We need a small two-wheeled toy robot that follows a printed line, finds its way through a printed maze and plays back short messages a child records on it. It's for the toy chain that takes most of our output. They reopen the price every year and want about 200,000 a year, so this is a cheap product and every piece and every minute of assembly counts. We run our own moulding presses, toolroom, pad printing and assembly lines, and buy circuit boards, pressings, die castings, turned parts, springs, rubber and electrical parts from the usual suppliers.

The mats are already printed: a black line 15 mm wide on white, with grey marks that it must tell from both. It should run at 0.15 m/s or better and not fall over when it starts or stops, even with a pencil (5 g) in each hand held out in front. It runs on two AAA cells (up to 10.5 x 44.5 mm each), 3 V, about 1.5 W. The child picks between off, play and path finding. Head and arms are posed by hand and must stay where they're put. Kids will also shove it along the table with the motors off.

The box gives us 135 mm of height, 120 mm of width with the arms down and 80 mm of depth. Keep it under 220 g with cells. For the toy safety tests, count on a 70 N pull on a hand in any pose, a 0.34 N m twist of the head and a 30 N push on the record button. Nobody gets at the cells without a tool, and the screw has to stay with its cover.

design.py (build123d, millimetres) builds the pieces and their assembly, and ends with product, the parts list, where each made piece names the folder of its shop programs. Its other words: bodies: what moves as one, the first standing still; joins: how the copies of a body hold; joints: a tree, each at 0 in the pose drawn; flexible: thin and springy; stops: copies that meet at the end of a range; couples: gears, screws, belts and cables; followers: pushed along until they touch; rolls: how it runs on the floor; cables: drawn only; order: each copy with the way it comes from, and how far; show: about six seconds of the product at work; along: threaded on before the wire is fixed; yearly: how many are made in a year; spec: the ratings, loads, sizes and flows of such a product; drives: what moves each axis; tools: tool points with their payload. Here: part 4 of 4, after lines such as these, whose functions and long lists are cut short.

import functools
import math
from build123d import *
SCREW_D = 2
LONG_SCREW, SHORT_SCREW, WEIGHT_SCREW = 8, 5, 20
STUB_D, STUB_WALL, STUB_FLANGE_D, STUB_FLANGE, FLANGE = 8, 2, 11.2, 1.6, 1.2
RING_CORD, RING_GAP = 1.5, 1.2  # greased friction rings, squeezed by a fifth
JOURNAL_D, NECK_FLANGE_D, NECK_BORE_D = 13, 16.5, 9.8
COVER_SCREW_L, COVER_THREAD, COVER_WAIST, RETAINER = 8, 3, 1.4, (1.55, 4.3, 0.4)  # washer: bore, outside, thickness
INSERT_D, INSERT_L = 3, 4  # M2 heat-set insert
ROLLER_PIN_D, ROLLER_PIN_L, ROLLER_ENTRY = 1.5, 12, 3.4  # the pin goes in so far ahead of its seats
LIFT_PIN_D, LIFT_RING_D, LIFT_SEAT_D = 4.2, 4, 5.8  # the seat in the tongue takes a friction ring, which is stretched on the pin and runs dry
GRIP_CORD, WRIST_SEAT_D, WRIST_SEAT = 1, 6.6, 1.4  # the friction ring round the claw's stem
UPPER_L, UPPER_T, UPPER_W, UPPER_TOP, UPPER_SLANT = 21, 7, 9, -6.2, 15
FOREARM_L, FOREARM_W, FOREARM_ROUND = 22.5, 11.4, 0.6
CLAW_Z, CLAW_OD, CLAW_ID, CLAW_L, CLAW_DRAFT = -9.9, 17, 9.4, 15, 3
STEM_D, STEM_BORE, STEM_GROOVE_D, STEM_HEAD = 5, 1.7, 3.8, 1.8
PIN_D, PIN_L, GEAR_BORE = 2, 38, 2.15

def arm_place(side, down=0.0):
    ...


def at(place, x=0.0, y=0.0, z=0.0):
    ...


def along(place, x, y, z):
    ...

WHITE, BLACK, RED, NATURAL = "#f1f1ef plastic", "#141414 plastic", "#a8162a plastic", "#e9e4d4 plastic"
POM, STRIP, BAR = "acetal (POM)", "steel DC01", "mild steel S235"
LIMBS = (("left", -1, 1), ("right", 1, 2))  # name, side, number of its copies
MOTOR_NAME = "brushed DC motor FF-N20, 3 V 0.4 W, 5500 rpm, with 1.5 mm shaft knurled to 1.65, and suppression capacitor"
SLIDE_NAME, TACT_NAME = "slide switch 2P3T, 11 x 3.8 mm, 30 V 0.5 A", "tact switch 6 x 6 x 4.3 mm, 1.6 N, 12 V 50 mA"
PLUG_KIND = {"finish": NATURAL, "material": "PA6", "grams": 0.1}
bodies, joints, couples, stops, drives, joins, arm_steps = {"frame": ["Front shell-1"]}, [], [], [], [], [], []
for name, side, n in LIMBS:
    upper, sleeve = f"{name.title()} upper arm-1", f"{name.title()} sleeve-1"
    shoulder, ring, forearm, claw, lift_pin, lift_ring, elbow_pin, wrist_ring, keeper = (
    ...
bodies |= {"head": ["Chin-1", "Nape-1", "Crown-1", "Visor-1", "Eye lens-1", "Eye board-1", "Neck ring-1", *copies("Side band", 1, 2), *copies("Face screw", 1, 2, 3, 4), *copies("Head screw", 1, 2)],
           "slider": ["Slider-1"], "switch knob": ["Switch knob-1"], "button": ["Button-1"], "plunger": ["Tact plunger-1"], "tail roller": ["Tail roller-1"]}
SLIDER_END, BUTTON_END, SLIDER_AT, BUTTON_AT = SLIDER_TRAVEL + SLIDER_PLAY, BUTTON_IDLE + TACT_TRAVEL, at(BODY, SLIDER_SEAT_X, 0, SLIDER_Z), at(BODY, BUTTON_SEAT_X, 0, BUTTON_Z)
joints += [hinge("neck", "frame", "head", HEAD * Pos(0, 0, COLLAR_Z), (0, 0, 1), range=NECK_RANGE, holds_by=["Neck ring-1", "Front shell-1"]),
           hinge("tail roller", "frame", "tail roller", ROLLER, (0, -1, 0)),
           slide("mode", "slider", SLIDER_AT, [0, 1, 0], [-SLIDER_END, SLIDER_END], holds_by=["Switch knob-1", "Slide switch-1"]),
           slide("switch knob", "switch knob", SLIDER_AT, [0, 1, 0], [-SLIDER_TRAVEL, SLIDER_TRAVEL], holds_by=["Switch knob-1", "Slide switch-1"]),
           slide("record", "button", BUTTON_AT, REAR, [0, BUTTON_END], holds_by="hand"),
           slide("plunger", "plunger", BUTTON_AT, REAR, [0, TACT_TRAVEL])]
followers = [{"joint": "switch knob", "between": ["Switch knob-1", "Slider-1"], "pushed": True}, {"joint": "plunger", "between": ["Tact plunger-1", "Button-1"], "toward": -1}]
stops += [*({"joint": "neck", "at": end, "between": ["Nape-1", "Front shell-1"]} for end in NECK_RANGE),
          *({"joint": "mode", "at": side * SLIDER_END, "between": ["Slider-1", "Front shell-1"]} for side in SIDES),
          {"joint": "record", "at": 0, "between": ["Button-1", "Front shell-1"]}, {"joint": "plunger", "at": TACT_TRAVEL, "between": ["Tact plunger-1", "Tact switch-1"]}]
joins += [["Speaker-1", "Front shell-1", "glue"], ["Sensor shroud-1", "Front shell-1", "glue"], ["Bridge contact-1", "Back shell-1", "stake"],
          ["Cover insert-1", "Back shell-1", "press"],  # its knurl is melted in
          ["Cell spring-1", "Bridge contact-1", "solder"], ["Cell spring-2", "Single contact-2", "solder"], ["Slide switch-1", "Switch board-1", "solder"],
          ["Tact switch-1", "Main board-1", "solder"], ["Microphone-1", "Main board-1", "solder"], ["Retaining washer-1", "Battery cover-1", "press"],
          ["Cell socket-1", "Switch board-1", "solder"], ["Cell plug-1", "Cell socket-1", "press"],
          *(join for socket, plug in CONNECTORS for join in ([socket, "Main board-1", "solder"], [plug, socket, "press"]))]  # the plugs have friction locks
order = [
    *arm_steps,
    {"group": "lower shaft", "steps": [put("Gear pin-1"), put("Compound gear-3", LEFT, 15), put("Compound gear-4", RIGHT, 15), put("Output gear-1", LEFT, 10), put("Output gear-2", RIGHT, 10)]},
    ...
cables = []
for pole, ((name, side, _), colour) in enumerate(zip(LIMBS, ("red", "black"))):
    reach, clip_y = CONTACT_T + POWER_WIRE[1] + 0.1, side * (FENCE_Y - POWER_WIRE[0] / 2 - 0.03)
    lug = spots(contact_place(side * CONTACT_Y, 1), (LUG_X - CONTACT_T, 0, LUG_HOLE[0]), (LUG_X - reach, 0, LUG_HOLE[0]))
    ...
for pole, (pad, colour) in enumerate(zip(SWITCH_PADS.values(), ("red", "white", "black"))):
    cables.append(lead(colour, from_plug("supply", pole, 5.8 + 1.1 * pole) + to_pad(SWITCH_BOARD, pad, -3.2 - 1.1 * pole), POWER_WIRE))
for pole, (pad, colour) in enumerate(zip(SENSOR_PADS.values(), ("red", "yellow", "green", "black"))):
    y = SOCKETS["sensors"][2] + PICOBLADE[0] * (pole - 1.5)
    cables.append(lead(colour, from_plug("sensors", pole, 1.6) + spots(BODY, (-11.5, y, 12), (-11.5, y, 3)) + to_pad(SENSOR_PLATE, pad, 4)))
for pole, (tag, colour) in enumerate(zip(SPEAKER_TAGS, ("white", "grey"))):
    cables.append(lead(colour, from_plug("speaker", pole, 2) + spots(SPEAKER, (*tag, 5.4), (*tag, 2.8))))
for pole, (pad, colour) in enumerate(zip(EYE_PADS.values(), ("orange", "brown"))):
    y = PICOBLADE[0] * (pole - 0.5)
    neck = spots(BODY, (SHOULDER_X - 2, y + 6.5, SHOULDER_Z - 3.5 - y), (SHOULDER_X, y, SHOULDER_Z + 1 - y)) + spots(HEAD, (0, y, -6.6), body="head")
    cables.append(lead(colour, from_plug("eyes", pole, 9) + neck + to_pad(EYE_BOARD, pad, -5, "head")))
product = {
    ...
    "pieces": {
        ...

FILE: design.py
        **{name: {"bought": f"TAPPING {SCREW_D}x{SHORT_SCREW}"} for name in ("Board screw", "Sensor screw", "Face screw")},
        "Wheel screw": {"bought": f"TAPPING {SCREW_D}x{LONG_SCREW}", "finish": "blackened steel"},
        "Weight screw": {"bought": f"TAPPING {SCREW_D}x{WEIGHT_SCREW}"}, "Cover insert": {"bought": f"INSERT M{SCREW_D}x{INSERT_L}"},
        "Cover screw": {"bought": f"captive pan-head screw M{SCREW_D} x {COVER_SCREW_L}, waisted, thread {COVER_THREAD} long", "finish": "zinc steel", "material": "steel", "grams": 0.25,
                        "threads": [{"male": True, "d": SCREW_D, "pitch": 0.4, "from": [0, 0, COVER_THREAD - COVER_SCREW_L], "to": [0, 0, -COVER_SCREW_L]}]},
        "Retaining washer": {"bought": f"nylon retaining washer for M{SCREW_D}", "finish": NATURAL, "material": "PA6", "grams": 0.01, "flexible": True},
        "Gear pin": {"bought": f"ground steel axle {PIN_D} x {PIN_L} mm", "finish": "steel", "material": "steel", "grams": 0.9},
        "Roller pin": {"bought": f"ISO2338 {ROLLER_PIN_D}x{ROLLER_PIN_L}"},
        "Shoulder ring": {"bought": f"ORING {STUB_D}x{RING_CORD}"}, "Neck ring": {"bought": f"ORING {JOURNAL_D}x{RING_CORD}"},
        "Wrist ring": {"bought": f"ORING {STEM_D}x{GRIP_CORD}"}, "Lift ring": {"bought": f"ORING {LIFT_RING_D}x{GRIP_CORD}"},
        "Cell": {"bought": "CELL AAA", "grams": 11.5},
        "Motor": {"bought": MOTOR_NAME, "finish": "zinc steel", "material": "steel", "grams": 5.2},
        "Motor shaft": {"bought": MOTOR_NAME, "finish": "steel", "material": "steel", "grams": 0.25},
        "Speaker": {"bought": "film-cone speaker 20 mm, 8 ohm 0.5 W", "finish": "zinc steel", "material": "steel", "grams": 2.4},
        "Microphone": {"bought": "electret microphone 6 x 2.2 mm with pins, 2 V 0.5 mA", "finish": "aluminium", "material": "aluminium", "grams": 0.2},
        "Slide switch": {"bought": SLIDE_NAME, "finish": "nickel", "material": "steel", "grams": 0.4},
        "Switch knob": {"bought": SLIDE_NAME, "finish": BLACK, "material": POM, "grams": 0.1},
        "Tact switch": {"bought": TACT_NAME, "finish": BLACK, "material": "PA6", "grams": 0.2},
        "Tact plunger": {"bought": TACT_NAME, "finish": BLACK, "material": "PA6", "grams": 0.05},
        "Infrared emitter": {"bought": "infrared LED 3 mm, 940 nm, 1.2 V 20 mA", "finish": "clear", "material": "epoxy", "grams": 0.1},
        "Phototransistor": {"bought": "phototransistor 3 mm SFH309FA, 940 nm", "finish": BLACK, "material": "epoxy", "grams": 0.1},
        "Supply socket": {"bought": "JST PH socket B3B-PH-K, 3 poles, 2 A", **PLUG_KIND}, "Upright socket": {"bought": "PicoBlade socket 53047, 2 poles, 1 A", **PLUG_KIND},
        "Speaker socket": {"bought": "PicoBlade socket 53048, 2 poles, 1 A", **PLUG_KIND}, "Sensor socket": {"bought": "PicoBlade socket 53048, 4 poles, 1 A", **PLUG_KIND},
        "Supply plug": {"bought": "JST PH plug PHR-3, 3 poles, 2 A", **PLUG_KIND}, "Two-pole plug": {"bought": "PicoBlade plug 51021, 2 poles, 1 A", **PLUG_KIND},
        "Sensor plug": {"bought": "PicoBlade plug 51021, 4 poles, 1 A", **PLUG_KIND},
        "Eye socket": {"bought": "PicoBlade socket 53047, 3 poles, 1 A", **PLUG_KIND}, "Eye plug": {"bought": "PicoBlade plug 51021, 3 poles, 1 A", **PLUG_KIND},
        "Cell socket": {"bought": "JST PH socket B2B-PH-K, 2 poles, 2 A", **PLUG_KIND}, "Cell plug": {"bought": "JST PH plug PHR-2, 2 poles, 2 A", **PLUG_KIND},
    },
    "bodies": bodies, "joins": joins, "joints": joints, "stops": stops, "couples": couples, "followers": followers, "drives": drives,
    "rolls": {"along": [-1, 0, 0], "wheels": [["left wheel", "Tyre-1"], ["right wheel", "Tyre-2"], ["tail roller", "Tail roller-1"]]},
    "tools": [{"on": f"Claw-{n}", "at": at(arm_place(side, UPPER_L + FOREARM_L - CLAW_Z)), "payload_kg": 0.005} for _, side, n in LIMBS],
    "cables": cables,
    "order": order,
    # The wheels drive it; head, arms, slider and button are moved by hand
    "show": [{"move": {"mode": -SLIDER_END, "record": BUTTON_END}, "seconds": 0.4}, {"light": True, "seconds": 0.3},
             {"move": {"record": 0, "roll": 120}, "seconds": 1.6, "steady": True},
             {"move": {"neck": 35, "left swing": 100, "left lift": 30, "left elbow": 60, "left wrist": 90, "right swing": 45, "right elbow": 80}, "seconds": 1.2},
             {"move": {"neck": -35, "roll": 60, "left swing": 30, "left lift": 0, "right swing": 120, "right lift": 50, "right elbow": 20, "right wrist": 180}, "seconds": 1.4},
             {"move": {"neck": 0, "roll": 0, "left swing": 0, "left elbow": 0, "left wrist": 0, "right swing": 0, "right lift": 0, "right elbow": 0}, "seconds": 1.3}],
    "spec": {"grams": 160, "size": [None, None, 120], "volts": 3, "watts": 1.5,
             # A child's pull on a claw, twist of the head and push on the button
             "loads": [{"on": "Claw-1", "newtons": 70, "way": along(arm_place(-1), 0, 0, -1), "at": at(arm_place(-1, UPPER_L + FOREARM_L + 3))},
                       {"joint": "neck", "newton_metres": 0.34}, {"joint": "record", "newtons": 30}]},
}
